## Background
A firm that rents automated cells to foundries and machine shops needs a six-axis robot arm for loading machine tools, complete with its stand and gripper. The units change site every few months, are often programmed by newcomers, and run three shifts among coolant and iron chips. They handle cast-iron rings 250 mm across and 150 mm long, with a 136 mm bore, weighing 42 kg.

## Goals
- Carry 210 kg on the tool face, with its centre of mass 200 mm in front of that face.
- Reach 2,655 mm from the vertical axis to the wrist centre, and serve machines all the way round.
- Take out a finished casting and load a raw one in a single visit to the machine.
- Turn the three main axes at 90°/s or more, and the wrist axes at 120°/s or more.
- Return to a taught point within ±0.1 mm.
- Hold position without power, and hold the casting without air.
- After a full-speed overrun of any main axis, with the gripper and one casting aboard, be repairable on site without a new structural part.

## Constraints
- 1,000 units a year.
- At most 1,600 kg with stand, gripper and one casting.
- The stand covers at most 1,000 × 900 mm of concrete floor, and carries the arm's base 300 mm above it.
- Tool face to ISO 9409-1-125.
- Wrist sealed to IP67, the rest to IP54.
- A separate cabinet supplies power and control through two plug-in cables at the base; air comes at 6 bar.
- The maker is a foundry with its own machine shop. Castings much over a metre long don't fit its milling machine, and it can't grind bevel-gear teeth.

---

**What hangs on the shoulder**

I set the shoulder 312 mm ahead of the vertical axis, make the lower arm 1,075 mm long, and put the wrist centre 1,280 mm ahead of the elbow axis and 225 mm above it. With the lower arm leaning 76°, reach is 312 + 1,075 sin 76° + √(1,280² + 225²) = 2,655 mm.

The tool face is 215 mm beyond the wrist centre and the load another 200 mm. At full stretch the load puts 210 × 9.81 × 2.758 = 5.7 kN m on the shoulder, J2. I estimate the links at 200 kg for the lower arm, 140 for the elbow, 50 for the forearm and 70 for the wrist, which adds 4.9 kN m. The total of 10.6 kN m nearly uses up the 11.5 kN m that the J2 reducer bears, with little left for acceleration.

A counterweight could take half of it. At 0.6 m behind the shoulder it would need 5,700 / (9.81 × 0.6) = 970 kg, which breaks the mass limit. I use a spring balancer on two trunnions behind the shoulder. Its three nested springs add up to 96 N/mm and pull 7 kN with the arm upright and 26.5 kN at 76°. There the pull passes 213 mm from the axis and returns 5.7 kN m.

The worst place is then not full lean. At 30° to 45°, with the forearm level, the springs are less compressed and about 6 kN m remains. The J2 motor gives 30 N m × 219 × 0.8 = 5.25 kN m continuously. A full load held far out therefore belongs to the seconds of a move, and a parked arm rests on its brake. The elbow, J3, needs about 4.8 kN m at its worst and has 5.05 continuous and 9.3 peak.

**Getting torque to the wrist**

The direct layout puts the J5 and J6 motors at the wrist. At 11.5 kg each they would add 23 × 9.81 × 2.34 = 530 N m to a shoulder already past its continuous rating. I put all three wrist motors at the elbow instead. Spur pairs turn three concentric shafts through the forearm: a 45 mm tube for J4, a 30 mm tube for J5 and a 17 mm shaft for J6. Bevel gears turn the last two drives round the wrist.

The J6 shaft runs at up to 2,400 rpm. Held only by the needle bearings at both ends of the J5 tube, about a metre apart, it would whirl near 2,000 rpm. A bronze bush halfway along raises that to nearly 8,000.

J4 and J5 each face about 0.9 kN m with the full load, against 1.5 and 1.45 continuous. J6 turns one casting 585 mm off its axis: 42 × 9.81 × 0.585 = 240 N m, against 870.

All six reducers are bought cycloidal units with their own main bearings. Three arc-minutes of lost motion, as in an ordinary planetary gearhead, would let the tool wander 2.5 mm at 2.87 m.

**Turning more than a full circle**

J1 turns ±185°, so the harness goes up its middle. The reducer is hollow, and its motor stands off centre and drives an 80-tooth gear with a 25-tooth pinion. A steel tube keeps grease from cables, and an acetal liner leaves them an 80 mm bore. The bundle twists over 550 mm between two clamps, 336° a metre.

A fixed peg can't allow more than 360°. A block under the turret therefore lays over a lever that pivots in the base, and the lever lands on a steel cup. The cup should fold at about 125 kN over 54 mm, taking 6.7 kJ. With gripper and casting, some 80 kg at 3 m, the inertia is about 2,100 kg m² with the motor's rotor, and 2.09 rad/s makes that 4.6 kJ. Two smaller cups serve J3, each good for about 1.3 kJ against 1.2 with the motor's rotor counted. As one folds, the falling weight adds about 2.5 kN m × 28/185 = 0.4 kJ, so they are too small. One screw frees a spent cup. J2 has only rubber-faced stops.

**Castings, gears and sheet**

At 1,000 a year, sand castings give me hollow links with bosses and grease rooms in one piece; weldments would need many joints and still have to be machined. Base, turret, lower arm, balancer case and wrist housing are ductile iron. Elbow housing, forearm and wrist yoke are A356, which saves weight far out on the arm. The forearm is a tube with a 10 mm wall. Near its root the full load and the wrist make 3.5 kN m on a 162,000 mm³ section, or 22 MPa. The hose rail's threads notch the stretched side, and fatigue there is still to be worked out.

The lower arm is over 1.4 m long and doesn't fit the mill, so it lies in a cradle on the router, which faces both joints in one clamping. On the turret the seats of each axis are ground in one holding, which keeps reducer, bearing and seal in line. The lower arm's joint to the J2 reducer has 24 M12 screws on a 218 mm circle. The reducer's peak needs 11,500 / 0.109 = 106 kN of friction, and at 65 kN a screw and a friction of 0.15 there is 234.

Gears are case-hardened 16MnCr5. Spur teeth are hobbed; bevel teeth are milled and, as I can't have them ground, lapped in pairs after hardening; shims set their mesh. The motor covers are 1.5 mm sheet, laser-cut and folded. The riser is welded from plate and square tube, then faced on four pads.

**Two castings in one visit**

A single gripper would need a trip to put the finished ring down. I use a beam 1,330 mm long with a bought three-jaw chuck at each end, gripping in the bore. At 6 bar a chuck presses with 11.7 kN; at a friction of 0.15 that holds 1.76 kN against the casting's 0.41. Springs keep the grip when air fails, and two switches on each chuck report its state.

**Harness, assembly and service**

From the turret a sleeved harness loops round the outside of the shoulder, climbs the lower arm and loops to the elbow. Motor cores are 4 mm² for the main axes and 1.5 mm² for the wrist. A separate tool line follows the forearm and hangs in a free turn to the gripper.

The turret, J1 reducer and base are built as one unit and bolted to the riser. J2, lower arm, balancer and elbow follow, each motor's brake holding its axis before the next link hangs on it. Forearm and wrist are built and shimmed on the bench, and two pins guide them onto the elbow. The wrist motors follow with their pinions. Each gear room has a grease nipple, and an outlet beyond the gears it feeds.

**Check against the brief**

- *Payload, 210 kg:* the static torque is within every reducer's peak. J2 exceeds its motor's continuous torque at mid lean, and J3 comes within 5% of its own on estimated masses, so both torques are to be worked out over the duty cycle, and that cycle tested. The reducers' tilting ratings are to be confirmed with the supplier.
- *Reach:* met, 2,655 mm. *All-round service:* met, 370°.
- *One visit:* the two chucks allow it if the machine has room to turn beam and casting, a circle of 1.57 m; the buyer is to be asked.
- *Speed:* met, 105 to 120°/s on the main axes against 90 and 140 to 220°/s at the wrist against 120, with each motor below 4,000 rpm when its axis moves alone.
- *Repeatability, sealing, holding without power or air:* to be tested.
- *Overrun:* J1 and J3 to be proved by drop tests of the cups. J3's already fall short with one casting, 1.6 kJ against 1.3. With the full 210 kg at full reach and full speed, neither axis's cup is enough; before release both must grow to take that energy, and the parts that carry them be checked for the higher force. J2 misses: 8 mm of rubber can't absorb over 2 kJ, and its lugs are cast into the turret and arm. Before release it needs renewable folding cups too, sized for the full 210 kg and proved like the others; the room they crush into has to be worked out against the balancer's stroke and the 76° of lean.
- *Mass:* met, 1,410 of 1,600 kg. *Floor area:* met, 860 × 760 mm of 1,000 × 900. *Base height:* met, 300 mm. *Tool face:* met, M10 on a 125 mm circle.
- *Supply:* met, two cables. One connector on the base's rear plate serves the motors and brakes, the other the encoders and the gripper. That one needs 25 contacts, 16 for the encoders and 9 for the gripper's valves and switches; with an 18-contact insert the gripper would need a third cable. I use the 42-contact insert that fits the same housing, with a cable to match. The encoders are to be tested for interference from the valves. The air inlet is on the same plate.
- *Volume:* not shown; the machine hours for four robots a working day must be added up. *Shop:* no bevel teeth are ground and the lower arm avoids the mill, but the router's accuracy in ductile iron is to be proved.
- *Three shifts and moves:* the life of reducers, springs and harness, and the pull on the six floor anchors, have yet to be calculated.

The changes named above aren't in the model yet: it still has the smaller cups on J1 and J3, and only rubber-faced stops on J2.

Some weak spots stay open. The long beam meets the forearm when J5 bends past about 100°, so the controller must hold it within ±98° with this gripper. With J4 and J6 both at +360° the tool line bends to an estimated 27 mm radius, tighter than its usual 44; before release its free turn must grow, or the controller limit both axes together. The turret is thick where its spine meets the shoulder drum and may hold a shrinkage void, so the first castings are to be sectioned there.

design.py (build123d, millimetres) builds the pieces and their assembly, and ends with product, the parts list, where each made piece names the folder of its shop programs. Its other words: bodies: what moves as one, the first standing still; joins: how the copies of a body hold; joints: a tree, each at 0 in the pose drawn; stops: copies that meet at the end of a range; loops: pins that close a linkage; couples: gears, screws, belts and cables; followers: pushed along until they touch; springs: their two ends; order: each copy with the way it comes from, and how far; show: about six seconds of the product at work; stands: false if it is held, hung or bolted down; mounted: what a wall, door or bench holds; pushed: stays until it is moved on; yearly: how many are made in a year; spec: the ratings, loads, sizes and flows of such a product; drives: what moves each axis; tools: tool points with their payload; harnesses: wires and cables with their ends, holds and runs, cut to length. Part 1 of 5:

FILE: design.py
"""Six-axis machine-tending robot, 210 kg payload and 2655 mm reach, on its riser, with a double gripper."""
import functools
import math
from collections import defaultdict, namedtuple
from dataclasses import dataclass, replace

from build123d import *


# ---------------------------------------------------------------- words for places and features
def on_x(x=0, y=0, z=0, way=1):
    return Plane((x, y, z), x_dir=(0, 1, 0), z_dir=(way, 0, 0))


def on_y(x=0, y=0, z=0, way=1):
    return Plane((x, y, z), x_dir=(1, 0, 0), z_dir=(0, way, 0))


def on_z(x=0, y=0, z=0, way=1):
    return Plane((x, y, z), x_dir=(1, 0, 0), z_dir=(0, 0, way))


def within(*places):
    """The last plane or location, seen from the frame that holds the first."""
    return Plane(functools.reduce(lambda a, b: a * b, [p.location if isinstance(p, Plane) else p for p in places]))


def spot(place, x=0, y=0, z=0):
    return within(place, Pos(x, y, z)).origin


def polar(r, angle, x=0, y=0):
    return x + r * math.cos(math.radians(angle)), y + r * math.sin(math.radians(angle))


def ring(d, count, first=0):
    return [polar(d / 2, first + 360 * k / count) for k in range(count)]


def clusters(d, middles, count, step):
    return [polar(d / 2, middle + step * (k - (count - 1) / 2)) for middle in middles for k in range(count)]


def grid(xs, ys):
    return [(x, y) for x in xs for y in ys]


def rect(x0, x1, y0, y1, corner=0):
    """Corners of an outline are (x, y), (x, y, radius) or (x, y, -chamfer)."""
    return [(x0, y0, corner), (x1, y0, corner), (x1, y1, corner), (x0, y1, corner)]


def centred(w, h, corner=0, x=0, y=0):
    return rect(x - w / 2, x + w / 2, y - h / 2, y + h / 2, corner)


FLIP = Rot(180, 0, 0)
PITCH = {3: 0.5, 4: 0.7, 5: 0.8, 6: 1, 8: 1.25, 10: 1.5, 12: 1.75, 16: 2, 20: 2.5, 24: 3}
CLEARANCE = {3: 3.4, 4: 4.5, 5: 5.5, 6: 6.6, 8: 9, 10: 11, 12: 13.5, 16: 17.5, 20: 22}
HEAD = {3: (5.5, 2.5), 4: (7, 3), 5: (8.5, 4), 6: (10, 5), 8: (13, 6), 10: (16, 8), 12: (18, 10), 16: (24, 14), 20: (30, 17)}  # ISO 4762: head, key
Drilling = namedtuple("Drilling", "at way d depth tap thread kind pitch", defaults=(0, 0, "drill", 0))  # kind: drill, through, flat (a counterbore), ream, or pin (reamed blind)
Seat = namedtuple("Seat", "floor d height lead", defaults=(0,))  # a round face or bore, cut down to its floor; lead: the chamfer at its mouth
Flat = namedtuple("Flat", "floor w h height")  # a rectangular face, cut down to its floor
Spigot = namedtuple("Spigot", "floor d height outside")  # the face round a spigot, and its flank
Groove = namedtuple("Groove", "floor d width height")  # for an O-ring in a face; d is its inner wall
Back = namedtuple("Back", "floor d height cutter span", defaults=(360,))  # a flange's screw face, from d outward and over span degrees; floor looks toward the flange
FLAT_CORNER = 10
DOWEL_FIT, ZERO_PIN_D, ZERO_PIN_DEPTH = 0.02, 6, 7
DIAMOND_LAND, DOWEL_SLOT = 0.15, 3  # a pair's second pin only clocks: it is a diamond, whose lands of this share of its size allow 0.2 each way on the pitch, or it has a slot
CORD, RING_GROOVE = 3, (4, 2.4)  # O-rings, and their grooves' width and depth: 20 percent squeeze


def drilled(plane, spots, d, depth, kind="drill"):
    return [Drilling(spot(plane, *s), -plane.z_dir, d, depth, kind=kind) for s in spots]


def tapped(plane, spots, m, thread, through=False, fine=0):
    pitch = fine or PITCH[m]
    return [Drilling(spot(plane, *s), -plane.z_dir, m - pitch, thread + (0 if through else 2 * pitch), m, thread, "through" if through else "drill", pitch) for s in spots]


def ring_groove(face, bore):
    return Groove(face.offset(-RING_GROOVE[1]), bore - 1, *RING_GROOVE)


def zero_hole(rim):
    """Each axis has one in each of its links. At zero they lie in one plane, and the mastering gauge's two pins enter."""
    return drilled(rim.offset(1), [(0, 0)], ZERO_PIN_D, ZERO_PIN_DEPTH + 1, "pin")


@dataclass
class Dowels:
    """Pins that are pressed into the piece under the plane, and locate the piece on it."""
    plane: Plane
    spots: list
    d: int
    length: int
    pressed: int

    def on(self, *places):
        return replace(self, plane=within(*places, self.plane))

    def places(self, *frames):
        return [within(*frames, self.plane, Pos(x, y, -self.pressed), Rot(0, 0, math.degrees(math.atan2(y, x)))) for x, y in self.spots]

    def tight(self, through=0):
        return drilled(self.plane, self.spots, self.d - DOWEL_FIT, through or self.pressed + 2, "ream" if through else "pin")

    def loose(self, depth):
        return drilled(self.plane.offset(depth), self.spots, self.d + DOWEL_FIT, depth, "ream")

    def slot(self, depth):
        """The window for the second of two pins that lie along y."""
        width = self.d + DOWEL_FIT
        return self.plane.offset(depth), centred(width, width + DOWEL_SLOT, self.d / 2, *self.spots[1])


@dataclass
class Screws:
    """A set of socket screws. Their heads bear on the plane; grip is the way from there to the tapped face."""
    plane: Plane
    spots: list
    m: int
    length: int
    grip: float

    def on(self, *places):
        return replace(self, plane=within(*places, self.plane))

    def places(self, *frames):
        return [within(*frames, self.plane, Pos(*s)).location for s in self.spots]

    def clear(self, depth=None, start=0):
        return drilled(self.plane.offset(-start), self.spots, CLEARANCE[self.m], depth or self.grip, "through")

    def sunk(self, depth):
        return drilled(self.plane.offset(depth), self.spots, HEAD[self.m][0] + 1, depth, "flat")

    def tapped(self, through=0):
        return tapped(self.plane.offset(-self.grip), self.spots, self.m, through or self.length - self.grip + 2 * PITCH[self.m], bool(through))


# ---------------------------------------------------------------- axes and pose
RISER_H = 300
SHOULDER_X, SHOULDER_Z = 312, 670
LOWER_ARM_L = 1075
ELBOW_OFFSET, FOREARM_L = 225, 1280
WRIST_L = 215
POSE = {"J1": -140, "J2": -5, "J3": -33, "J4": 61, "J5": 47.5, "J6": -50.5}
RANGE = {"J1": (-185, 185), "J2": (-60, 76), "J3": (-79, 180), "J4": (-360, 360), "J5": (-125, 125), "J6": (-360, 360)}  # J3 against the lower arm
SPEED = {"J1": 120, "J2": 105, "J3": 110, "J4": 140, "J5": 140, "J6": 220}
PAYLOAD = 210

# Each link has its frame: x forward, y to the robot's left, z up when all axes stand at zero.
BASE = Pos(0, 0, RISER_H) * Rot(0, 0, 90)
TURRET = BASE * Rot(0, 0, POSE["J1"])
ARM = TURRET * Pos(SHOULDER_X, 0, SHOULDER_Z) * Rot(0, POSE["J2"], 0)
ELBOW = ARM * Pos(0, 0, LOWER_ARM_L) * Rot(0, -POSE["J3"], 0)
WRIST = ELBOW * Pos(FOREARM_L, 0, ELBOW_OFFSET) * Rot(POSE["J4"], 0, 0)
YOKE = WRIST * Rot(0, -POSE["J5"], 0)
HAND = YOKE * Pos(WRIST_L, 0, 0) * Rot(POSE["J6"], 0, 0)

STOCK, RELIEF = 3, 1  # machining stock on castings, and how far a raw face beside it lies under the finished one
PLAY, SPIGOT_PLAY, INTERFERENCE = 0.04, 0.16, 0.04  # of sliding fits, large spigots, and pressed cups and bushes, on the diameter
COVER_T, BRACKET_T, BOX_T, PANEL_T = 1.5, 3, 4, 5
SHIM_T = 0.5  # nominal; each shim is picked at assembly, in steps of 0.05

# ---------------------------------------------------------------- motors: z = 0 at the flange, the shaft toward +z, the sockets toward +x
Motor = namedtuple("Motor", "square length pilot shaft shoulder reach key screws")
MAIN_MOTOR = Motor(174, 224, 114.3, 35, 25, 74, (10, 3), Screws(on_z(z=-18, way=-1), ring(200, 4, 45), 12, 35, 18))
WRIST_MOTOR = Motor(130, 205, 110, 24, 8, 58, (8, 3), Screws(on_z(z=-12, way=-1), ring(145, 4, 45), 8, 25, 12))
CODER_L = 46
MAIN_AMPS, WRIST_AMPS = 18, 7.5  # 1.67 and 1.6 N m/A: the back EMF is 390 V or less at each axis's top speed
MOTOR_ORING = (118, CORD)
END_WASHER_T = 5  # hardened, so that the M8 screw clamps each pinion to its shaft's shoulder with 25 kN

# ---------------------------------------------------------------- cycloidal reducers: z = 0 at the carrier's face, the unit toward +z
Reducer = namedtuple("Reducer", "height carrier spigot bore gear front flange flange_from flange_to back ratio kg carrier_screws case_screws")
REDUCER = {
    "J1": Reducer(112, 310, 150, 104, 150, 436, 436, 20, 87, 356, 59, 76, Screws(on_z(z=-28, way=-1), ring(260, 12), 16, 55, 28), Screws(on_z(z=47, way=-1), ring(400, 18, 13), 12, 60, 40)),
    "J2": Reducer(110, 250, 100, 0, 66, 284, 336, 15, 37, 284, 219, 52, Screws(on_z(z=-40, way=-1), clusters(218, (90, 210, 330), 8, 12), 12, 60, 40), Screws(on_z(z=15, way=-1), ring(310, 20, 9), 12, 45, 22)),
    "J3": Reducer(100, 216, 100, 0, 66, 250, 300, 20, 40, 250, 211, 38, Screws(on_z(z=-40, way=-1), clusters(185, (90, 210, 330), 6, 15), 12, 60, 40), Screws(on_z(z=20, way=-1), ring(275, 16, 11.25), 12, 45, 20)),
    "J4": Reducer(75, 166, 100, 34, 70, 186, 222, 37, 57, 180, 61, 14, Screws(on_z(z=-11, way=-1), clusters(146, (90, 270), 7, 18), 10, 30, 11), Screws(on_z(z=37, way=-1), ring(204, 16, 11.25), 8, 35, 20)),
    "J5": Reducer(70, 172, 110, 0, 54, 186, 227, 46, 58, 186, 53, 13, Screws(on_z(z=-20, way=-1), clusters(154, (-100, 0, 100), 4, 14), 10, 35, 20), Screws(on_z(z=66), ring(206, 12, 15), 8, 35, 20)),
    "J6": Reducer(58, 124, 60, 0, 40, 150, 184, 38, 50, 140, 79, 7, Screws(on_z(z=-6, way=-1), ring(96, 12, 15), 8, 20, 6), Screws(on_z(z=38, way=-1), ring(167, 12, 15), 8, 25, 12)),
}
SPIGOT_H, J6_SLEEVE_END, J1_OUTLET_ANGLE = 5, 12, -75
INPUT_GEAR_L, INPUT_GEAR_GRAMS = 96, 1420  # J2's and J3's go in with their motors, drawn onto the shaft's shoulder
DRAW_SCREW, DRAWN_AXES = Screws(on_z(z=113), [(0, 0)], 8, 55, 113 - MAIN_MOTOR.reach), ("J2", "J3")  # in the motor's frame
GREASE_WAY_D, GREASE_WAY = 8, {"J1": polar(95, J1_OUTLET_ANGLE), "J2": (0, -40), "J3": (0, 40), "J4": (-56, 0), "J5": (40, 0), "J6": (26, 0)}  # where grease passes the cranks and pins, from face to face
CARRIER_ORING = {j: (bore, CORD) for j, bore in (("J1", 215), ("J2", 108), ("J3", 108), ("J4", 124), ("J5", 118))}  # round those ways
J1_FACE, J2_FACE, J3_FACE, J4_FACE, J5_FACE, J6_FACE = 218, 145, 230, 1032, 72, 200  # the carriers' faces, each along its axis
NECK_X = J4_FACE - FOREARM_L
CASE_AT = {"J1": on_z(z=J1_FACE), "J2": on_y(SHOULDER_X, J2_FACE, SHOULDER_Z, -1), "J3": on_y(y=J3_FACE, way=-1),
           "J4": on_x(J4_FACE, 0, ELBOW_OFFSET, -1), "J5": on_y(y=J5_FACE), "J6": on_x(J6_FACE, way=-1)}
CARRIER_AT = {"J1": on_z(z=J1_FACE), "J2": on_y(y=J2_FACE, way=-1), "J3": on_y(0, J3_FACE, LOWER_ARM_L, -1),
              "J4": on_x(NECK_X, way=-1), "J5": on_y(y=J5_FACE), "J6": on_x(J6_FACE - WRIST_L, way=-1)}
CASE_SCREWS = {j: r.case_screws.on(CASE_AT[j]) for j, r in REDUCER.items()}
CARRIER_SCREWS = {j: r.carrier_screws.on(CARRIER_AT[j]) for j, r in REDUCER.items()}

# ---------------------------------------------------------------- bearings (bore, outside, width), keys and circlips
BALL_BEARING = {"6003": (17, 35, 10), "6006": (30, 55, 13), "6009": (45, 75, 16), "6812": (60, 78, 10), "6824": (120, 150, 16)}  # ISO 15
BEARING_SEAT = {kind: BALL_BEARING[kind][1] + over for kind, over in (("6003", 0.01), ("6006", 0.01), ("6009", 0), ("6812", -0.02), ("6824", 0.02))}  # one ring of each slides: the outer, or the 6812's inner
NEEDLE_BEARING = {"HK1712": (17, 23, 12), "HK3020": (30, 37, 20)}
NEEDLE_SEAT = {kind: outside - 0.02 for kind, (_, outside, _) in NEEDLE_BEARING.items()}  # N6
THRUST_BEARING = (17, 30, 4)  # AXK 1730 between two AS washers
SHIM_RING = {17: 24, 25: 35}  # DIN 988: bore and outside
J1_SEAL, WRIST_SEAL, SEAL_OVERSIZE = (100, 120, 12), (60, 80, 8), 0.3  # DIN 3760
SHAFT_UNDER, LAND_OVER = 0.01, 0.01  # shafts are h5, and k5 where a bearing's ring sits; that takes 0.008 of a C3 bearing's 0.011 to 0.025
HUB_BORE = {d: d + 0.01 for d in (17, 25, 30, 45)}  # H6: gears slide on cold, over a key and up to a circlip, and retaining compound fills the play
KEY = {"Shaft key": (5, 5, 14, 3), "Input key": (8, 7, 28, 4), "Tube key": (6, 4, 18, 2.4), "Sliding key": (6, 4, 63, 2.4)}  # DIN 6885, the low form on tubes: width, height, length, depth in the shaft
KEY_FOR = {17: "Shaft key", 25: "Input key", 30: "Tube key", 45: "Tube key"}
CIRCLIP = {17: (16.2, 1, 3.8), 25: (23.9, 1.2, 4.4), 30: (28.6, 1.5, 5), 45: (42.5, 1.75, 6.7)}  # DIN 471: groove, thickness, lug
GROOVE_PLAY = 0.1

# ---------------------------------------------------------------- harness clamps: z = 0 on the face that carries them, the bundle along y
Clamp = namedtuple("Clamp", "opening width screws bore")
CLAMP_T, CLINCH_HOLE = 2, 8.73
LINER_LIP = 5  # each steel clamp has a rubber liner, 4 percent under its bundle, with flared lips that cover the clamp's edges
MAIN_CLAMP = Clamp(40, 26, Screws(on_z(z=CLAMP_T), grid((-35, 35), (0,)), 6, 12, CLAMP_T), 30)
ARM_CLAMP = Clamp(34, 34, Screws(on_z(z=CLAMP_T), grid((-32, 32), (0,)), 6, 12, CLAMP_T), 25)
HOSE_CLAMP = Clamp(22, 30, Screws(on_z(z=28), grid((-16.5, 16.5), (0,)), 6, 40, 28), 22)  # DIN 3015-1, group 3
HOSE_CLAMP_L, HOSE_CLAMP_H = 50, 36

# ---------------------------------------------------------------- riser and base
RISER_TOP, RISER_TOP_T, RISER_SKIM = rect(-410, 330, -320, 320, 12), 25, 1
RISER_WINDOW = [(way * x, way * y, 30) for way in (1, -1) for x, y in ((150, -60), (150, 60), (50, 225), (-50, 225))]  # to J1's case screws
RISER_FOOT, RISER_FOOT_T = rect(-470, 390, -380, 380, 20), 20
LEG, LEG_WALL, LEG_CORNER = 180, 8, 16
LEG_L = RISER_H + RISER_SKIM - RISER_TOP_T - RISER_FOOT_T
LEG_SPOTS = grid((-300, 220), (-208, 208))
ANCHOR_HOLES = drilled(on_z(z=RISER_FOOT_T), grid((-430, -40, 350), (-340, 340)), 22, RISER_FOOT_T, "through")
LEG_VENTS = drilled(on_z(z=RISER_FOOT_T), LEG_SPOTS, 8.5, RISER_FOOT_T, "through")  # they vent the closed legs in welding
FOOT, FOOT_T, FOOT_PAD, FOOT_PAD_AT = 610, 35, 110, 243
BASE_H, BASE_REAR, BASE_WALL = 215, -437, 13
BASE_SCREWS = Screws(on_z(z=FOOT_T - 2), [(sx * x, sy * y) for x, y in ((268, 222), (218, 270)) for sx in (-1, 1) for sy in (-1, 1)], 20, 55, FOOT_T - 2)
BASE_DOWELS = Dowels(on_z(), [(272, 272), (-272, -272)], 16, 50, 22)
Plug = namedtuple("Plug", "m pitch length key")  # DIN 906; they seal by their taper
GREASE_PLUG, OUTLET_PLUG, PORT_PLUG, PLUG_PROUD = Plug(10, 1, 8, 5), Plug(14, 1.5, 10, 7), Plug(24, 1.5, 12, 12), 2
CASE_PORTS, CASE_PORT_L = ring(400, 2, 90), 24  # turning J1 brings each of its case screws over one
J1_OUTLET = within(Rot(0, 0, J1_OUTLET_ANGLE), on_x(255, 0, 203))  # J1's old grease leaves through the deck, outside the base
# The base is a closed room: its floor and its connector plate squeeze foam strips in rebates, and a boot shuts the cable tube
FOAM_W, FOAM_T, REBATE = 6, 3, 2
FLOOR, FLOOR_D, FLOOR_BORE, LEDGE_T = on_z(z=14, way=-1), 526, 474, 17
FLOOR_SCREWS = Screws(FLOOR.offset(BRACKET_T), ring(508, 12, 15), 6, 12, BRACKET_T)
GROMMET_HOLE = 32  # under the case ports
DECK_Z = J1_FACE - REDUCER["J1"].carrier_screws.grip
J1_ZERO = Rot(0, 0, -56)  # where J1's zero holes lie
TUBE_D, TUBE_TOP = J1_SEAL[0], 410
TUBE_ORING, TUBE_GLAND = (TUBE_D, CORD), Seat(on_z(z=DECK_Z + 3.4, way=-1), 104.8, 3.4)
TUBE_SCREWS = Screws(on_z(z=DECK_Z - 6, way=-1), ring(122, 4, 45), 6, 16, 6)
CABLE_TUBE = [(46, DECK_Z - 6, -2), (69, DECK_Z - 6, -0.5), (69, DECK_Z), (TUBE_D / 2 - SPIGOT_PLAY / 2, DECK_Z), (TUBE_D / 2 - SPIGOT_PLAY / 2, TUBE_TOP, -1), (46, TUBE_TOP, -1.5)]
TUBE_LINER = [(40, DECK_Z - 10, -3), (46.05, DECK_Z - 10, -1), (46.05, TUBE_TOP), (49, TUBE_TOP), (49, TUBE_TOP + 5, -1), (40, TUBE_TOP + 5, -3)]  # it keeps the harness off the steel
BOOT_FOOT, BOOT_FOOT_T, BOOT_FLAT, BOOT_BORE, BOOT_NECK, BOOT_WALL, BOOT_H = 150, 4, -56, 104, 31.5, 3, 190  # the flat clears the J1 motor's pedestal
BOOT_SEAT = on_z(z=TUBE_TOP)
BOOT_SCREWS = Screws(on_z(z=BOOT_FOOT_T + BRACKET_T), ring(136, 3, 90), 5, 14, BOOT_FOOT_T + BRACKET_T)

# ---------------------------------------------------------------- overtravel stops of J1 and J3
# Each ends on a mild steel cup, which folds up and is renewed: J1's takes 125 kN over 54 mm (6.7 kJ), J3's 45 kN over 28 mm (1.3 kJ).
Cup = namedtuple("Cup", "d wall length rim screws")
J1_CUP, J3_CUP = Cup(42, 3.5, 85, 42, Screws(on_z(z=5), [(0, 0)], 8, 20, 5)), Cup(30, 2, 46, 36, Screws(on_z(z=4), [(0, 0)], 6, 14, 4))
CUP_RIM_T = 2


def cup_profile(cup):
    r, bore = cup.d / 2, cup.d / 2 - cup.wall
    rim = [(r, cup.length - CUP_RIM_T), (cup.rim / 2, cup.length - CUP_RIM_T)] if cup.rim > cup.d else []  # it spreads the load on aluminium
    return [(0, 0), (r, 0, -0.5), *rim, (cup.rim / 2, cup.length), (bore, cup.length), (bore, cup.screws.grip), (0, cup.screws.grip)]


# J3: the cups stand on a lug of the lower arm, and meet two anvils on the elbow 2 degrees past each limit.
J3_LUG_W, J3_CUP_R, J3_CUP_Y = 40, 185, 184
J3_CUPS = [on_x(way * J3_LUG_W / 2, J3_CUP_Y, LOWER_ARM_L - J3_CUP_R, way) for way in (1, -1)]
J3_ANVILS = [within(Rot(0, limit + over, 0), Pos(0, 0, -LOWER_ARM_L), seat.offset(J3_CUP.length)) for seat, limit, over in zip(J3_CUPS, RANGE["J3"], (-2, 2))]

# J1: a block under the turret lays a lever over in its saddle, onto a cup, and is stopped at 187 degrees each way.
LEVER_SEAT, LEVER_WASHER, LEVER_PIVOT = on_x(263, 0, 65), (21, 44, 8), (20, 60, 16, 22)  # the pivot's shoulder and thread, each with its length
LEVER_L, LEVER_W, LEVER_T, LEVER_FLOAT = 236, 40, 40, 0.5
LEVER_SWING, CUP_SWING, CRUSHED_SWING, J1_CUP_R = 22, 30, 40, 182  # the lever's angle on a whole cup, square to it, and on the iron; the cup stands opposite the block


def lever_flank(swing, r):
    """How far the lever's flank stands along the cup's axis, at that distance from the pivot."""
    angle = math.radians(swing - CUP_SWING)
    return LEVER_W / 2 / math.cos(angle) + r * math.tan(angle)


def saddle_point(r, along, way):
    y, z = polar(along, -CUP_SWING, *polar(r, 90 - CUP_SWING))
    return way * y, z


CUP_FLOOR = lever_flank(LEVER_SWING, J1_CUP_R - J1_CUP.d / 2) + J1_CUP.length
J1_CUPS = [within(LEVER_SEAT, Pos(*saddle_point(J1_CUP_R, CUP_FLOOR, way), LEVER_WASHER[2] + (LEVER_T + LEVER_FLOAT) / 2), Rot(0, 0, -way * CUP_SWING), on_x(way=-way)) for way in (-1, 1)]
SADDLE_NOTCH = [saddle_point(r, along, way) for way in (1, -1) for r, along in [(0, lever_flank(CRUSHED_SWING, 0)), (152, lever_flank(CRUSHED_SWING, 152)), (152, CUP_FLOOR), (230, CUP_FLOOR)][::way]]
PIVOT_SUNK = LEVER_PIVOT[1] - LEVER_WASHER[2] - LEVER_T - LEVER_FLOAT
BLOCK_SEATS = [within(Rot(0, 0, angle), on_z(245, 0, 310, -1)) for angle in (180, 90, -90)]  # blocks in the two spare seats narrow the range
BLOCK_FOOT, BLOCK_REACH, BLOCK_NOSE, BLOCK_RELIEF, BLOCK_H = (36, 120), 75, 12, 6, 65
BLOCK_FINGER = [(x, way * 15, r) for way in (-1, 1) for x, r in [(BLOCK_REACH, BLOCK_NOSE), (-18, 3)][::way]]
BLOCK_PLAN = [(x, way * y, r) for way in (-1, 1) for x, y, r in [(BLOCK_REACH, 15, BLOCK_NOSE), (18, 15, 10), (18, 60, FLAT_CORNER), (-18, 60, FLAT_CORNER)][::way]]
BLOCK_SCREWS = Screws(on_z(z=20), grid((0,), (-38, 38)), 16, 40, 20)

# ---------------------------------------------------------------- connector plate: its x is the robot's left, its y is up, its z points into the base
PANEL = on_x(BASE_REAR - PANEL_T)
PANEL_OUTLINE = [(-294, 8, 12), (294, 8, 12), (268, 214, 12), (-268, 214, 12)]
BASE_WINDOW, WINDOW_FACE = (480, 160), on_x(BASE_REAR, 0, 111, -1)
PANEL_SCREWS = Screws(within(PANEL, FLIP), [(x, -z) for x, z in grid((-272, 272), (40,)) + grid((-257, 257), (188,)) + grid((-90, 90), (16, 206))], 6, 14, PANEL_T)
Socket = namedtuple("Socket", "length window screws")  # heavy-duty bulkhead housings, sizes 10 B and 16 B
SOCKET_W, SOCKET_H, SOCKET_BACK = 43, 28, 14
SOCKET_10B = Socket(93, (35, 65), Screws(on_z(z=4), grid((-16, 16), (-41.5, 41.5)), 4, 8, 4))
SOCKET_16B = Socket(113, (35, 86), replace(SOCKET_10B.screws, spots=grid((-16, 16), (-51.5, 51.5))))
FLUSH_SOCKET, FLUSH_W, FLUSH_CAP = Socket(92, (28, 48), replace(SOCKET_10B.screws, spots=grid((0,), (-40, 40)))), 56, (54, 70, 9)  # the user's lies flat, under an oval cap
POWER_SOCKET, CODER_SOCKET, USER_SOCKET = [within(PANEL, Pos(*s), FLIP) for s in ((168, 120), (102, 90), (-143, 82))]
BATTERY_BOX, BATTERY_WINDOW, BATTERY_DEPTH = within(PANEL, Pos(6, 90), FLIP), (80, 76), 68
BATTERY_SCREWS = Screws(on_z(z=4), grid((-46, 46), (-40, 40)), 4, 8, 4)
AIR_INLETS = [within(PANEL, Pos(x, 172), FLIP) for x in (-138, -207)]
UNION_THREAD, UNION_OUT, UNION_IN = 16, 22, 18
BOARD_W, BOARD_H, BOARD_T, STANDOFF_H = 150, 44, 1.6, 10
BOARD = within(PANEL, Pos(20, 166, PANEL_T + STANDOFF_H))
BOARD_SPOTS = grid((-70, 70), (-17, 17))
BOARD_SCREWS = Screws(BOARD.offset(BOARD_T), BOARD_SPOTS, 3, 6, BOARD_T)
SHELF_Y, SHELF_Z, SHELF_END = (-124, -36), 46, -235
SHELF_SCREWS = Screws(within(PANEL, FLIP), grid((-100, -60), (-72,)), 6, 14, PANEL_T)
BASE_CLAMP = within(Pos(-252, sum(SHELF_Y) / 2, SHELF_Z + BRACKET_T), Rot(0, 0, 90))
EARTH_BAR, EARTH_BAR_SIZE = within(PANEL, Pos(214, 120, PANEL_T)), (12, 102, 12)  # on bare metal; each earth wire has a way of its own
EARTH_WAYS = grid((0,), [9 * (k - 3.5) for k in range(8)])
EARTH_SCREWS = Screws(on_z(z=EARTH_BAR_SIZE[2] + 1), grid((0,), (-44, 44)), 5, 18, EARTH_BAR_SIZE[2] + 1)
CABINET_NETS = [f"{axis}_{line}" for axis in POSE for line in ("SD", "XSD")] + ["+5V_IN", "0V", "BAT_LOW", "SCREEN"]


def coder_nets(axis):
    return ["+5V", "0V", "VB", f"{axis}_SD", f"{axis}_XSD", "SCREEN"]


# ---------------------------------------------------------------- turret
TABLE_D, TABLE_Z, TABLE_TOP, WING_Z = 560, J1_FACE + REDUCER["J1"].flange_to, 350, 324
WINGS = [[(-190, -170), (-141, -226, 70), (-110, -345, 30), (78, -345, 30), (118, -250, 70), (170, -190)],  # pads for the transport brackets
         [(200, 0), (258, 40), (258, 222, 45), (140, 250, 60), (140, 408, 28), (-350, 408, 45), (-350, 0, 45), (-200, 0)]]
# The pedestal sweeps up from the table's rim into the shoulder drum. Each row: a height, and the right rear, right front, front, left front and left rear corners.
PEDESTAL = [(336, [(100, -252, 16), (238, -134, 20), (278, -10, 250), (244, 132, 30), (70, 150, 40)]),
            (362, [(126, -202, 16), (248, -100, 20), (272, 0, 250), (248, 116, 30), (92, 124, 40)]),
            (398, [(138, -150, 16), (268, -66, 20), (280, 15, 250), (262, 107, 30), (108, 110, 40)]),
            (445, [(148, -100, 18), (290, -46, 22), (300, 26, 250), (282, 104, 30), (122, 105, 40)]),
            (498, [(164, -60, 22), (322, -38, 26), (333, 32, 250), (322, 104, 28), (134, 104, 36)]),
            (550, [(182, -40, 26), (366, -34, 30), (386, 34, 200), (384, 104, 26), (150, 104, 30)]),
            (606, [(200, -32, 26), (416, -28, 30), (446, 36, 160), (452, 104, 24), (168, 104, 26)])]
PEDESTAL_WALL, PEDESTAL_FLOOR, PEDESTAL_WINDOW = 17, 352, rect(16, 64, 366, 438, 20)
J2_AXIS = on_y(SHOULDER_X, 0, SHOULDER_Z)
J2_DRUM_FACE, J2_MOTOR_FACE = J2_FACE - REDUCER["J2"].flange_to, -62
J1_MODULE, J1_PINION_TEETH, CENTRE_TEETH = 3, 25, 80
J1_MOTOR_SPOT = polar(J1_MODULE * (J1_PINION_TEETH + CENTRE_TEETH) / 2, -103)
J1_MOTOR_FACE, J1_GEAR_Z, J1_BEARING_Z = 420, 345, 377
J1_MOTOR = Plane((*J1_MOTOR_SPOT, J1_MOTOR_FACE), x_dir=(-1, 0, 0), z_dir=(0, 0, -1))
J2_MOTOR = Plane((SHOULDER_X, J2_MOTOR_FACE, SHOULDER_Z), x_dir=(0, 0, -1), z_dir=(0, 1, 0))
TRUNNION_X, TRUNNION_Z, BALANCER_Y, CHEEK_GAP, CHEEK_T = -270, 625, 210, 153, 35
RIB_Y = BALANCER_Y - CHEEK_GAP - CHEEK_T
CHEEK_Y, TRUNNION_EYE_R = BALANCER_Y + CHEEK_GAP, 58
# The spine runs from the rear stop down to the right trunnion, and arches over the harness
SPINE_SIDE = [(-312, 335), (-248, 445, 130), (-318, 652, 26), (-205, 698, 120), (-60, 712, 420), (150, 803, 90), (235, 791), (160, 335)]
SPINE_ARCH = [(-114, 335), (108, 335), (108, 618, 85), (-92, 618, 85)]
SPINE_LEVELS, SPINE_FLARE, SPINE_EDGE = (325, 355, 400, 470, 580, 700, 850), (26, 13, 3, -1, -2, -1, 0), 11  # heights, and how far both flanks stand out there
SPINE_PLAN = [(-370, 28, 51), (-220, 23, 57), (-70, 22, 60), (90, 35, 82), (250, 52, 101)]  # x, and the right and left flanks
CHEEK = [(338, -342, -100, 310, 400, 40), (362, -332, -134, 332, 397, 29), (405, -324, -166, 348, 395, 21), (475, -316, -198, 358, 395, 17),
         (550, -316, -216, 363, 395, 14), (625, -322, -218, 366, 395, 12)]  # the left cheek: height, rear, front, inner and outer face, corner
CRADLE_X, CRADLE_T, CRADLE_Z = -255, 22, 378  # a web that joins both cheeks under the balancer
TRUNNIONS = [on_y(TRUNNION_X, BALANCER_Y + way * (CHEEK_GAP + CHEEK_T - 2), TRUNNION_Z, way) for way in (-1, 1)]
PIN_D, TRUNNION_D, BUSH_GAP = 45, 52, 2
PIN_SCREWS = Screws(on_z(z=8), ring(68, 4, 45), 6, 20, 8)
STOP_R, STOP_Y, STOP_PAD = 212, 84, (52, 36, 8)
STOPS = [within(J2_AXIS.offset(STOP_Y), Rot(0, 0, angle - 90), Pos(STOP_R, 0), Rot(way * 90, 0, 0)) for angle, way in ((121, 1), (-43, -1))]
TURRET_CLAMPS = [within(Pos(105, 350, 375), Rot(0, 0, 90)), on_z(28, 240, 375)]
RIB_CLAMP = on_y(0, MAIN_CLAMP.opening / 2, 655, -1)  # on J1's axis, high above the base, so that the harness twists over 550 mm
RIB_PAD, RIB_PAD_L = on_z(-165, RIB_Y + CHEEK_T / 2, 718), 85  # for the user's equipment
J2_COVER_W, J2_COVER_TOP, J2_COVER_CORNER, J2_COVER_Y = 120, 110, 34, (-292, -40)
J2_COVER_SCREWS = [Screws(on_z(SHOULDER_X, -51, SHOULDER_Z + J2_COVER_TOP), grid((-40, 40), (0,)), 6, 12, COVER_T),
                   Screws(on_x(SHOULDER_X + J2_COVER_W, -51, SHOULDER_Z), [(0, -20)], 6, 12, COVER_T)]
J1_COVER_X, J1_COVER_Y, J1_COVER_Z = (-215, -160, 100), (-250, -195, -20), (440, 705)
J1_COVER_SCREWS = [Screws(on_y(J1_MOTOR_SPOT[0], J1_COVER_Y[0], 408, -1), grid((-40, 40), (0,)), 6, 12, COVER_T),
                   Screws(on_y(-232, RIB_Y - COVER_T, 500, -1), grid((0,), (-35, 35)), 6, 12, COVER_T)]

# ---------------------------------------------------------------- balancer: z along its rod, y along its trunnions
CRANK = polar(215, 185)  # the rod's pin on the lower arm, x and z
CRANK_PIN = on_y(CRANK[0], 278, CRANK[1])
BALANCER_PIVOT, ROD_PIN = spot(TURRET, TRUNNION_X, BALANCER_Y, TRUNNION_Z), spot(ARM, CRANK[0], BALANCER_Y, CRANK[1])
BALANCER = Plane(BALANCER_PIVOT, x_dir=within(TURRET).y_dir.cross(ROD_PIN - BALANCER_PIVOT), z_dir=ROD_PIN - BALANCER_PIVOT)
ROD_OUT = (ROD_PIN - BALANCER_PIVOT).length
CASE_R, CASE_REAR, CASE_FRONT, CASE_MOUTH = 130, -365, 185, 222
TRUNNION_BUSH, EYE_BUSH, ROD_BUSH = (PIN_D, 53, 30), (PIN_D, 53, 40), (40, 48, 30)  # ISO 4379
BUSH_OVER = 0.08  # the E7 bores of the eye's and the rod's bushes; pressing in takes 0.035 of it
HEAD_SCREWS = Screws(on_z(z=CASE_FRONT + 18), ring(244, 8, 22.5), 10, 35, 18)
END_COVER_D = 140
END_COVER_SCREWS = Screws(on_z(z=CASE_REAR - BRACKET_T, way=-1), ring(120, 4, 45), 6, 12, BRACKET_T)
EYE_R, EYE_L, ROD_L, ROD_THREAD = 42, 130, 550, 24
PISTON_Z = ROD_OUT - EYE_L - ROD_L
SPRING_STEP, SPRING_SEAT = 12, 5  # each spring's seats stand a step ahead of the next larger one's, and the steps centre both its ends; the middle one's seat in the head
SPRING_L, SPRING_END = CASE_FRONT + SPRING_SEAT - PISTON_Z, 0.1  # the last pass of the wheel takes that off each end
SPRINGS = {"Outer spring": (23, 210, 9, 570), "Middle spring": (18, 156, 12, 575), "Inner spring": (13, 112, 17.5, 595)}  # wire, outside, active coils, free length; ends ground, shot-peened and preset
SPRING_Z = {name: PISTON_Z + k * SPRING_STEP for k, name in enumerate(SPRINGS, -1)}
HEAD_FLOOR, HEAD_NOSE, HEAD_RIM = SPRING_SEAT + SPRING_STEP, 40, SPRING_SEAT - 2 * SPRING_STEP
GUIDE_D, GUIDE_BORE, GUIDE_FLANGE, GUIDE_ENDS = 56, 42, 78, (-250, 50)  # a tube in the head, with a rod bush in each end; off the robot, the eye rests on its flange
GUIDE_SCREWS = Screws(on_z(z=GUIDE_ENDS[1]), ring(67, 6), 6, 20, GUIDE_ENDS[1] - HEAD_NOSE)
ROD_BUSHES = (GUIDE_ENDS[1] - ROD_BUSH[2], GUIDE_ENDS[0])
SPRING_GUIDE = (GUIDE_D + 1, 80, 265)  # on that tube, it keeps the slender inner spring straight: bore, outside, length
GUIDE_Z, GUIDE_LOCK = CASE_FRONT + HEAD_FLOOR - SPRING_GUIDE[2], on_x(SPRING_GUIDE[1] / 2, 0, SPRING_GUIDE[2] - 60)
PIN_SHOULDER, PIN_END = -34.7, -64  # the shoulder stands 0.3 from the bush
TRUNNION_PIN = [(0, 8), (43, 8, -1), (43, 0), (TRUNNION_D / 2 - PLAY / 2, 0), (TRUNNION_D / 2 - PLAY / 2, PIN_SHOULDER, -0.5), (PIN_D / 2 - SPIGOT_PLAY / 2, PIN_SHOULDER), (PIN_D / 2 - SPIGOT_PLAY / 2, PIN_END, -1.5), (0, PIN_END)]
ARM_PIN = [(0, 8), (46, 8, -1), (46, 0), (PIN_D / 2 - PLAY / 2, 0), (PIN_D / 2 - PLAY / 2, -116, -1.5), (0, -116)]
GUIDE_TUBE = [(ROD_BUSH[1] / 2, GUIDE_ENDS[0], -0.5), (GUIDE_D / 2 - PLAY / 2, GUIDE_ENDS[0], -1), (GUIDE_D / 2 - PLAY / 2, HEAD_NOSE), (GUIDE_FLANGE / 2, HEAD_NOSE), (GUIDE_FLANGE / 2, GUIDE_ENDS[1], -0.5), (ROD_BUSH[1] / 2, GUIDE_ENDS[1], -0.5),
              (ROD_BUSH[1] / 2, ROD_BUSHES[0]), (GUIDE_BORE / 2, ROD_BUSHES[0]), (GUIDE_BORE / 2, ROD_BUSHES[1] + ROD_BUSH[2]), (ROD_BUSH[1] / 2, ROD_BUSHES[1] + ROD_BUSH[2])]
BALANCER_HEAD = [(GUIDE_D / 2, HEAD_FLOOR, -0.5), (57, HEAD_FLOOR), (57, SPRING_SEAT, -1), (79, SPRING_SEAT), (79, SPRING_SEAT - SPRING_STEP, -1), (106, SPRING_SEAT - SPRING_STEP), (106, HEAD_RIM, -1),
                 (CASE_MOUTH / 2 - SPIGOT_PLAY / 2, HEAD_RIM, -1), (CASE_MOUTH / 2 - SPIGOT_PLAY / 2, 0), (134, 0), (134, 18, -2), (110, 18), (52, HEAD_NOSE), (GUIDE_D / 2, HEAD_NOSE, -0.5)]
PISTON_BACK, ROD_END = -24, -50
PISTON = [(12.25, PISTON_BACK, -0.5), (85, PISTON_BACK), (108, PISTON_BACK + 3), (108, -SPRING_STEP, -1), (81, -SPRING_STEP), (81, 0, -1), (59, 0), (59, SPRING_STEP, -1), (42, SPRING_STEP), (42, 2 * SPRING_STEP, -1),
          (20.5, 2 * SPRING_STEP, -0.5), (20.5, 0), (12.25, 0)]
ROD = [(0, ROD_END), (ROD_THREAD / 2, ROD_END, -2), (ROD_THREAD / 2, 0), (ROD_BUSH[0] / 2, 0, -1), (ROD_BUSH[0] / 2, ROD_L, -1), (10, ROD_L), (10, ROD_L + 6), (ROD_THREAD / 2, ROD_L + 6), (ROD_THREAD / 2, ROD_L + 32, -2), (0, ROD_L + 32)]
EYE_LOCK = on_z(0, 20 - EYE_L, EYE_BUSH[2] / 2)
EYE_OUTLINE = [(-22, -EYE_L, 4), (22, -EYE_L, 4), (EYE_R, -12, 40), (EYE_R, EYE_R, 40), (-EYE_R, EYE_R, 40), (-EYE_R, -12, 40)]

# ---------------------------------------------------------------- lower arm
HUB_R, TOP_HUB_R, ARM_WALL, ARM_BED_T, ARM_EDGE, ARM_CROWN = 185, 150, 12, 15, 16, 5
ARM_WIDTH = [(130, 163), (260, 143), (480, 140), (760, 136), (930, 134)]  # height, half width
ARM_DEPTH = [(-200, 133, 238), (-60, 133, 246), (60, 133, 262), (160, 133, 312), (260, 135, 356), (400, 146, 352), (620, 177, 333), (800, 209, 318), (950, 225, 310), (1100, 225, 308), (1240, 225, 306)]  # height, inner and outer face
CORE_HOLES, CORE_HOLE_D = (330, 782), 50
ARM_LUG = within(on_y(), Rot(0, 0, 31 - 90))
ARM_BACK = within(on_y(0, 336, 560), Rot(5, 0, 0))  # the harness's bed; its y runs down the arm
ARM_CLAMPS = [within(ARM_BACK, Pos(0, y)) for y in (225, -235)]
ARM_PLATE = centred(130, 190, 12)
ARM_PLATE_SCREWS = Screws(ARM_BACK.offset(CLAMP_T), grid((-52, 52), (-80, 80)), 6, 12, CLAMP_T)
ARM_EARTH_SCREW = Screws(ARM_BACK.offset(1), [(50, 125)], 5, 8, 1)
ARM_BOSSES = grid((-104, 104), (-280, -90, 130))
ARM_SPARE_SCREWS = Screws(ARM_BACK, grid((-45, 45), (-198, -172, 162, 188)), 6, 12, 0)  # they blank the threads for the user's own clamps
ARM_PADS = [(within(on_y(0, 165.5, 545, -1), Rot(-8.5, 0, 0)), centred(84, 104, 6)), (on_x(-138.5, 256, 610, -1), centred(44, 116, 6))]  # cast fields for the foundry's marks
HUB_BOSS, CRANK_TAP = on_y(0, 252, -156), (58, 0)  # two more threads for the user's equipment, at the shoulder
FORK_GAP, FORK_FLOOR = 46, -163

# ---------------------------------------------------------------- elbow and forearm
FOREARM_AXIS = on_x(0, 0, ELBOW_OFFSET)
J3_DRUM_FACE, J3_MOTOR_FACE, J3_BOSS_END = J3_FACE - REDUCER["J3"].flange_to, 33, 135
J3_MOTOR = Plane((0, J3_MOTOR_FACE, 0), x_dir=(0, 0, -1), z_dir=(0, 1, 0))
GEARCASE_REAR, GEARCASE_FRONT, GEARCASE_TOP, FOREARM_SPIGOT, FOREARM_FLANGE = 92, 196, 370, 226, 290
WRIST_MODULE, WRIST_TEETH = 2, {"J4": (26, 70), "J5": (31, 65), "J6": (36, 60)}  # pinion and wheel, stepped so that each pinion passes the wheels behind its own
WRIST_CENTRES = WRIST_MODULE * sum(WRIST_TEETH["J4"]) / 2
WRIST_MOTORS = {j: Plane((GEARCASE_REAR, *polar(WRIST_CENTRES, angle, 0, ELBOW_OFFSET)), x_dir=sockets, z_dir=(1, 0, 0))
                for j, angle, sockets in (("J4", 45, (0, 0, -1)), ("J5", 135, (0, -1, 0)), ("J6", 225, (0, -1, 0)))}
FOREARM_FLANGE_T, FOREARM_WASHER = 24, (13, 24, 3)
FOREARM_SCREWS = Screws(FOREARM_AXIS.offset(GEARCASE_FRONT + FOREARM_FLANGE_T + FOREARM_WASHER[2]), ring(260, 12), 12, 50, FOREARM_FLANGE_T + FOREARM_WASHER[2])
FOREARM_DOWELS = Dowels(FOREARM_AXIS.offset(GEARCASE_FRONT), ring(260, 2, 105), 12, 40, 18)  # diamonds, as the spigot centres; they guide the forearm before any gear meets its mate
FOREARM_END = J4_FACE - REDUCER["J4"].flange_to
FOREARM_ORING, FOREARM_WEB = (232, CORD), (891, 905)  # the web shuts the J4 reducer's grease room
RAIL_Z, RAIL_PADS = 308, (400, 570, 740)
RAIL = rect(360, 775, -30, 30, 6)
RAIL_CLAMPS = [within(Pos(x, 0, RAIL_Z + BRACKET_T), Rot(0, 0, 90)) for x in RAIL_PADS]
ELBOW_CLAMP = within(on_x(238, 170, 130), Rot(0, 0, 90))
BOX_X, BOX_Y, BOX_Z = (108, 268), -170, (-92, 74)
BOX_SCREWS = Screws(on_z(150, -95, BOX_Z[1] - BOX_T, -1), grid((-24, 24), (0,)), 8, 16, BOX_T)
TOOL_SOCKET, BLIND_SOCKET = [within(on_y(180, BOX_Y, z, -1), Rot(0, 0, 90)) for z in (-34, 34)]
AIR_OUTLET = on_z(170, -145, BOX_Z[0], -1)
TIE_HOLE_D = 9  # in the covers, for the user's cable clips
ELBOW_COVER_SCREWS = [Screws(on_z(108, 0, GEARCASE_TOP + COVER_T), grid((0,), (-95, 0, 95)), 6, 12, COVER_T),
                      Screws(on_x(-142, 75, 0, -1), [(0, 0)], 6, 12, COVER_T)]

# ---------------------------------------------------------------- gears and shafts
Spur = namedtuple("Spur", "module teeth start end blank keyway")  # the teeth run from start to end; keyway: width, reach from the axis
Bevel = namedtuple("Bevel", "teeth mate face bore recess front web hub nose back")  # the cones' apex is the origin
# A shaft's keys and needle cups: kind and place; clips: where each bears, and the way it lies from there; lands: the k5 stretches; raw: the stretch left as supplied.
Shaft = namedtuple("Shaft", "d stock bore start end keys clips needles lands raw", defaults=((), (), ()))
BEVEL_MODULE, THINNING = 3, 0.02  # each gear's teeth are thinner by this share of the module; the shop grinds no bevel teeth, so mates are lapped together after hardening


def keyway(d):
    width, height, _, depth = KEY[KEY_FOR[d]]
    return width, d / 2 + height - depth + 0.2


def hub_gear(module, teeth, bore, hub, length, face, key, nose=0):
    """A gear whose teeth stand at the far end of its hub; a nose is the hub going on beyond them."""
    tip = module * (teeth + 2) / 2
    beyond = [(hub / 2, length), (hub / 2, length + nose, -0.5)] if nose else []
    return Spur(module, teeth, length - face, length, [(bore / 2, 0, -0.5), (hub / 2, 0, -0.5), (hub / 2, length - face), (tip, length - face), (tip, length), *beyond, (bore / 2, length + nose, -0.3)], key)


def gear_length(gear):
    return max(z for _, z, *_ in gear.blank)


def motor_pinion(motor, module, teeth, hub, length, face, nose=0):
    return hub_gear(module, teeth, motor.shaft, hub, length, face, (motor.key[0], motor.shaft / 2 + motor.key[1] + 0.3), nose)


WHEEL_X = {"J4": (171, 200), "J5": (141, 162), "J6": (114, 133)}  # each wheel's ends along the forearm
WHEEL_FACE = 15
CENTRE_PILOT, CENTRE_JOURNAL = 116, BALL_BEARING["6824"][0] + 0.02  # m5
CROSS_CENTRES, CROSS_FRONT, CROSS_FLOOR, CROSS_BACK = 102, 38, 104, 110
SPURS = {
    "J1 pinion": motor_pinion(MAIN_MOTOR, J1_MODULE, J1_PINION_TEETH, 56, J1_MOTOR_FACE - MAIN_MOTOR.shoulder - J1_GEAR_Z, 27),
    "Centre gear": Spur(J1_MODULE, CENTRE_TEETH, 0, 24, [(CENTRE_PILOT / 2, 0, -0.5), (123, 0), (123, 24), (64, 24), (64, 32), (CENTRE_JOURNAL / 2, 32), (CENTRE_JOURNAL / 2, 47, -1), (52, 47, -0.5), (52, 5), (CENTRE_PILOT / 2, 5)], None),
    **{f"{j} pinion": motor_pinion(WRIST_MOTOR, WRIST_MODULE, WRIST_TEETH[j][0], 40, length, WHEEL_FACE + 2, nose) for j, length, nose in (("J4", 86, 0), ("J5", 57, 0), ("J6", 34, 18))},
    **{f"{j} wheel": hub_gear(WRIST_MODULE, WRIST_TEETH[j][1], HUB_BORE[d], hub, WHEEL_X[j][1] - WHEEL_X[j][0], WHEEL_FACE, keyway(d)) for j, d, hub in (("J4", 45, 57), ("J5", 30, 46), ("J6", 17, 30))},
    "Side wheel": hub_gear(WRIST_MODULE, 56, HUB_BORE[17], 25, 22, 14, keyway(17)),
    "Side pinion": hub_gear(WRIST_MODULE, 46, HUB_BORE[17], 25, 22, 15, keyway(17)),
}
PINION_SCREW_L = {"J1": 25, "J4": 60, "J5": 30, "J6": 25}
PULLER_HOLES = {name: tapped(on_z(z=SPURS[name].end), ring(52, 2, 90), 6, SPURS[name].end - SPURS[name].start, True) for name in ("Side wheel", "Side pinion")}  # these gears cover the cartridges' screws
CENTRE_SCREWS = Screws(on_z(z=15), ring(160, 6), 8, 25, 15)

BEVELS = {"Mitre gear": Bevel(17, 17, 9.5, 17, 0, 21, 30, 30, 24, CROSS_FRONT),
          "Bevel pinion": Bevel(22, 33, 15, 30, 40, 47, 54, 46, 38, 78),
          "Bevel wheel": Bevel(33, 22, 15, 25, 62, 32, 42, 44, 35, J5_FACE - SPIGOT_H - SHIM_T)}
NECK_BEARINGS = (NECK_X + 12, -BEVELS["Bevel pinion"].back - BALL_BEARING["6006"][2])
STEADY_BUSH, STEADY_X = (17, 22, 22), 680  # at the J6 shaft's middle, so that it whirls at three times its top speed only
STEADY_SCREWS = [within(Rot(0, 0, angle), on_x(16, 0, STEADY_X + STEADY_BUSH[2] / 2)) for angle in (0, 120, 240)]  # they centre and hold it in the tube's raw bore
MITRE_FRONT = BEVELS["Mitre gear"].front
THRUST_X = (WHEEL_X["J6"][1] + SHIM_T, FOREARM_L - CROSS_FRONT - SHIM_T - THRUST_BEARING[2])  # the J5 tube, which the neck cartridge locates, locates the J6 shaft between these
TAIL_X = 99  # the J6 shaft's tail floats in a needle cup in the elbow
SHAFTS = {
    "J4 tube": Shaft(45, 48.3, 36.3, 166, J4_FACE - 55, (("Tube key", 186), ("Sliding key", J4_FACE - 107)), ((WHEEL_X["J4"][0], -1), (WHEEL_X["J4"][1] + BALL_BEARING["6009"][2], 1)),
                     (("HK3020", 167),), ((WHEEL_X["J4"][1], 224),), (224, J4_FACE - 152)),
    "J5 tube": Shaft(30, 32, 22.4, THRUST_X[0] + THRUST_BEARING[2] + PLAY / 2, THRUST_X[1] - PLAY / 2, (("Tube key", 152), ("Tube key", FOREARM_L - 67)),
                     ((WHEEL_X["J5"][0], -1), (WHEEL_X["J5"][1], 1), (FOREARM_L + NECK_BEARINGS[0], -1), (FOREARM_L - BEVELS["Bevel pinion"].front, 1)),
                     (("HK1712", 165), ("HK1712", FOREARM_L - 106), ("HK1712", FOREARM_L - 55)),  # none lies under a key
                     [(FOREARM_L + x, FOREARM_L + x + BALL_BEARING["6006"][2]) for x in NECK_BEARINGS], (200, J4_FACE + 8)),
    "J6 shaft": Shaft(17, 18, 0, TAIL_X - 1, FOREARM_L - 18, (("Shaft key", 123.5), ("Shaft key", FOREARM_L - 29.5)), ((WHEEL_X["J6"][0], -1), (FOREARM_L - MITRE_FRONT, 1))),
    "Cross shaft": Shaft(17, 18, 0, 18, 135, (("Shaft key", 29.5), ("Shaft key", 121)), ((MITRE_FRONT, -1), (CROSS_BACK + 22, 1)), lands=((CROSS_FRONT, CROSS_BACK),)),
    "J5 input shaft": Shaft(25, 28, 0, 29, 130, (("Input key", 49), ("Input key", 100)), ((BEVELS["Bevel wheel"].front, -1),)),
    "J6 input shaft": Shaft(17, 18, 0, 18, 82, (("Shaft key", 29.5), ("Shaft key", 60)), ((MITRE_FRONT, -1),)),
}
RETAINER_D, RETAINER_BORE = 112, 68  # it shuts the 6009 into its seat
RETAINER_SCREWS = Screws(within(FOREARM_AXIS.offset(WHEEL_X["J4"][1] - BRACKET_T), FLIP), ring(96, 4, 45), 6, 14, BRACKET_T)

# ---------------------------------------------------------------- wrist
NECK_BORE_R, CROSS_BORE_R = BEARING_SEAT["6006"] / 2, BEARING_SEAT["6003"] / 2
NECK_SEAT, NECK_FLANGE, NECK_REAR, NECK_FLOOR, NECK_FRONT = 76, 99, NECK_X + SPIGOT_H + 1, NECK_X + 13, -BEVELS["Bevel pinion"].back
NECK_SCREWS = Screws(on_z(z=NECK_FLOOR - 3, way=-1), ring(88, 6), 4, 12, 3 + SHIM_T)
NECK_CARTRIDGE = [(NECK_BORE_R, NECK_REAR, -0.5), (NECK_FLANGE / 2, NECK_REAR, -0.5), (NECK_FLANGE / 2, NECK_FLOOR), (NECK_SEAT / 2 - PLAY / 2, NECK_FLOOR), (NECK_SEAT / 2 - PLAY / 2, -175), (33, -165), (33, NECK_FRONT, -1),
                  (NECK_BORE_R, NECK_FRONT, -0.5), (NECK_BORE_R, NECK_BEARINGS[1]), (24.5, NECK_BEARINGS[1]), (24.5, NECK_BEARINGS[0] + 13), (NECK_BORE_R, NECK_BEARINGS[0] + 13)]
CROSS_SEAT, CROSS_FLANGE, SIDE_FLOOR, SIDE_ROOMS = 60, 88, CROSS_FLOOR - SHIM_T, (120, 100)
CROSS_CARTRIDGE = [(CROSS_BORE_R, CROSS_FRONT, -0.5), (CROSS_SEAT / 2 - PLAY / 4, CROSS_FRONT, -1.5), (CROSS_SEAT / 2 - PLAY / 4, CROSS_FLOOR), (CROSS_FLANGE / 2, CROSS_FLOOR), (CROSS_FLANGE / 2, CROSS_BACK, -0.5),
                   (CROSS_BORE_R, CROSS_BACK, -0.5), (CROSS_BORE_R, CROSS_BACK - 10), (15, CROSS_BACK - 10), (15, CROSS_FRONT + 10), (CROSS_BORE_R, CROSS_FRONT + 10)]
CROSS_AXES = [on_y(x, way=-1) for x in (0, CROSS_CENTRES)]
CROSS_ORING, CROSS_GLAND = (CROSS_SEAT, 2), Seat(CROSS_AXES[0].offset(SIDE_FLOOR - 2.7), 63.2, 2.7)
CROSS_SCREWS = Screws(on_z(z=CROSS_BACK), ring(76, 4, 45), 5, 14, CROSS_BACK - SIDE_FLOOR)
PIVOT_FACE, SIDE_FACE, SIDE_COVER_T, GASKET_T = 86, 138, 10, 0.5
J5_ZERO = Rot(0, -150, 0)  # where J5's zero holes lie, between two case screws
# The adapter is screwed to the J4 carrier in the open. The wrist's own screws stand further out, where a straight driver passes the neck and the head.
ADAPTER, ADAPTER_T, WRIST_FLANGE, WRIST_FLANGE_T = on_x(NECK_X), 22, 186, 22
ADAPTER_SCREWS, ADAPTER_ORING = REDUCER["J4"].carrier_screws.on(FLIP), (108, CORD)
WRIST_ADAPTER = [(REDUCER["J4"].spigot / 2, 0, -1), (WRIST_FLANGE / 2, 0, -1), (WRIST_FLANGE / 2, ADAPTER_T, -0.5), (REDUCER["J4"].spigot / 2, ADAPTER_T, -1)]
WRIST_FACE = NECK_X + ADAPTER_T
WRIST_SCREWS = Screws(on_z(z=ADAPTER_T + WRIST_FLANGE_T), clusters(170, (0,), 4, 11) + clusters(170, (99, -99), 5, 18), 8, 40, WRIST_FLANGE_T)
WRIST_PAD_X, WRIST_PAD_Z = WRIST_FACE + WRIST_FLANGE_T / 2, 95
BEVEL_ROOM = 106
YOKE_BRIDGE = [(-92, 84, 28, 58), (-40, 84, 28, 78), (40, 84, 28, 78), (62, 68, 50, 78), (82, 54, 86, 77)]  # y, the rear edge, and the half widths there and at the J6 drum
SIDE = on_y(y=-SIDE_FACE, way=-1)
SIDE_SEAT = SIDE.offset(GASKET_T)
GASKET_WINDOW = [(-60, -60, 59), (28, -60, 50), (62, -48, 30), (152, -48, 47), (152, 48, 47), (62, 48, 30), (28, 60, 50), (-60, 60, 59)]
SIDE_OUTLINE = [(-70, -34, 30), (-38, -70, 30), (70, -70, 100), (162, -60, 22), (162, 60, 22), (70, 70, 100), (-38, 70, 30), (-70, 34, 30)]
SIDE_SCREWS = Screws(SIDE_SEAT.offset(SIDE_COVER_T - 5), [(x, way * z) for x, z in ((-58, 35), (-30, 61), (62, 58), (146, 48)) for way in (-1, 1)], 5, 16, SIDE_COVER_T - 5 + GASKET_T)
J5_CAP = [(0, 74), (93.1, 74), (93.1, 58, -1), (113.5, 58), (113.5, 66, -1.5), (96, 66), (96, 76), (88, 81), (0, 81)]
# The tool face is ISO 9409-1-125: pilot 160, recess 80, M10 at steps of 30 degrees from the 10 mm dowel on a 125 circle.
FLANGE_T = WRIST_L - J6_FACE
TOOL_FLANGE = [(30, -FLANGE_T, -0.5), (80, -FLANGE_T, -1), (80, 0, -1), (40, 0, -0.5), (40, -7), (30, -7)]
DOWEL_SPOT, DOWEL = (62.5, 0), (10, 20)

# ---------------------------------------------------------------- gripper: laid out on the tool face, x across and y along the beam
TOOL_FACE = on_x()
BEAM_W, PLATE_T, BAR_H, BAR_T, BAR_L, CHUCK_Y = 195, 15, 60, 15, 1020, 585
BEAM_H = 2 * PLATE_T + BAR_H
TOOL_SCREWS = Screws(on_z(z=PLATE_T), clusters(125, (90, 270), 5, 30), 10, 25, PLATE_T)
BAR_X, BAR_STATIONS = (BEAM_W - BAR_T) / 2, (-480, -355, -240, -120, 0, 120, 240, 355, 480)
BEAM_SCREWS = Screws(on_z(z=BEAM_H - 7), grid((-BAR_X, BAR_X), BAR_STATIONS), 6, 80, BAR_H + PLATE_T - 7)
REAR_PLATE, FRONT_PLATE = centred(BEAM_W, BAR_L + 20, 6), centred(BEAM_W, 2 * CHUCK_Y + 160, -40)
BEAM_WINDOWS = [centred(140, 38, 8, 0, y) for y in (-285, -165, 165, 285)]
HOSE_HOLE_Y, HOSE_HOLE_D = 435, 60
CENTRING_RING = [(32.5, -6.9, -0.5), (40 - PLAY / 2, -6.9, -0.5), (40 - PLAY / 2, 6.9, -0.5), (32.5, 6.9, -0.5)]
CHUCKS = [within(Rot(0, 0, turn), Pos(0, CHUCK_Y, BEAM_H), Rot(0, 0, -90)) for turn in (0, 180)]
CHUCK_SCREWS = Screws(on_z(z=-PLATE_T, way=-1), ring(110, 3, 60), 10, 30, PLATE_T)
CHUCK_DOWELS = Dowels(on_z(), ring(110, 2, 90), 6, 20, 12)
BAR_DOWELS = [replace(CHUCK_DOWELS, plane=face, spots=grid((0,), (-420, 420))) for face in (on_z(way=-1), on_z(z=BAR_H))]
BARS = [Pos(x, 0, PLATE_T) for x in (-BAR_X, BAR_X)]
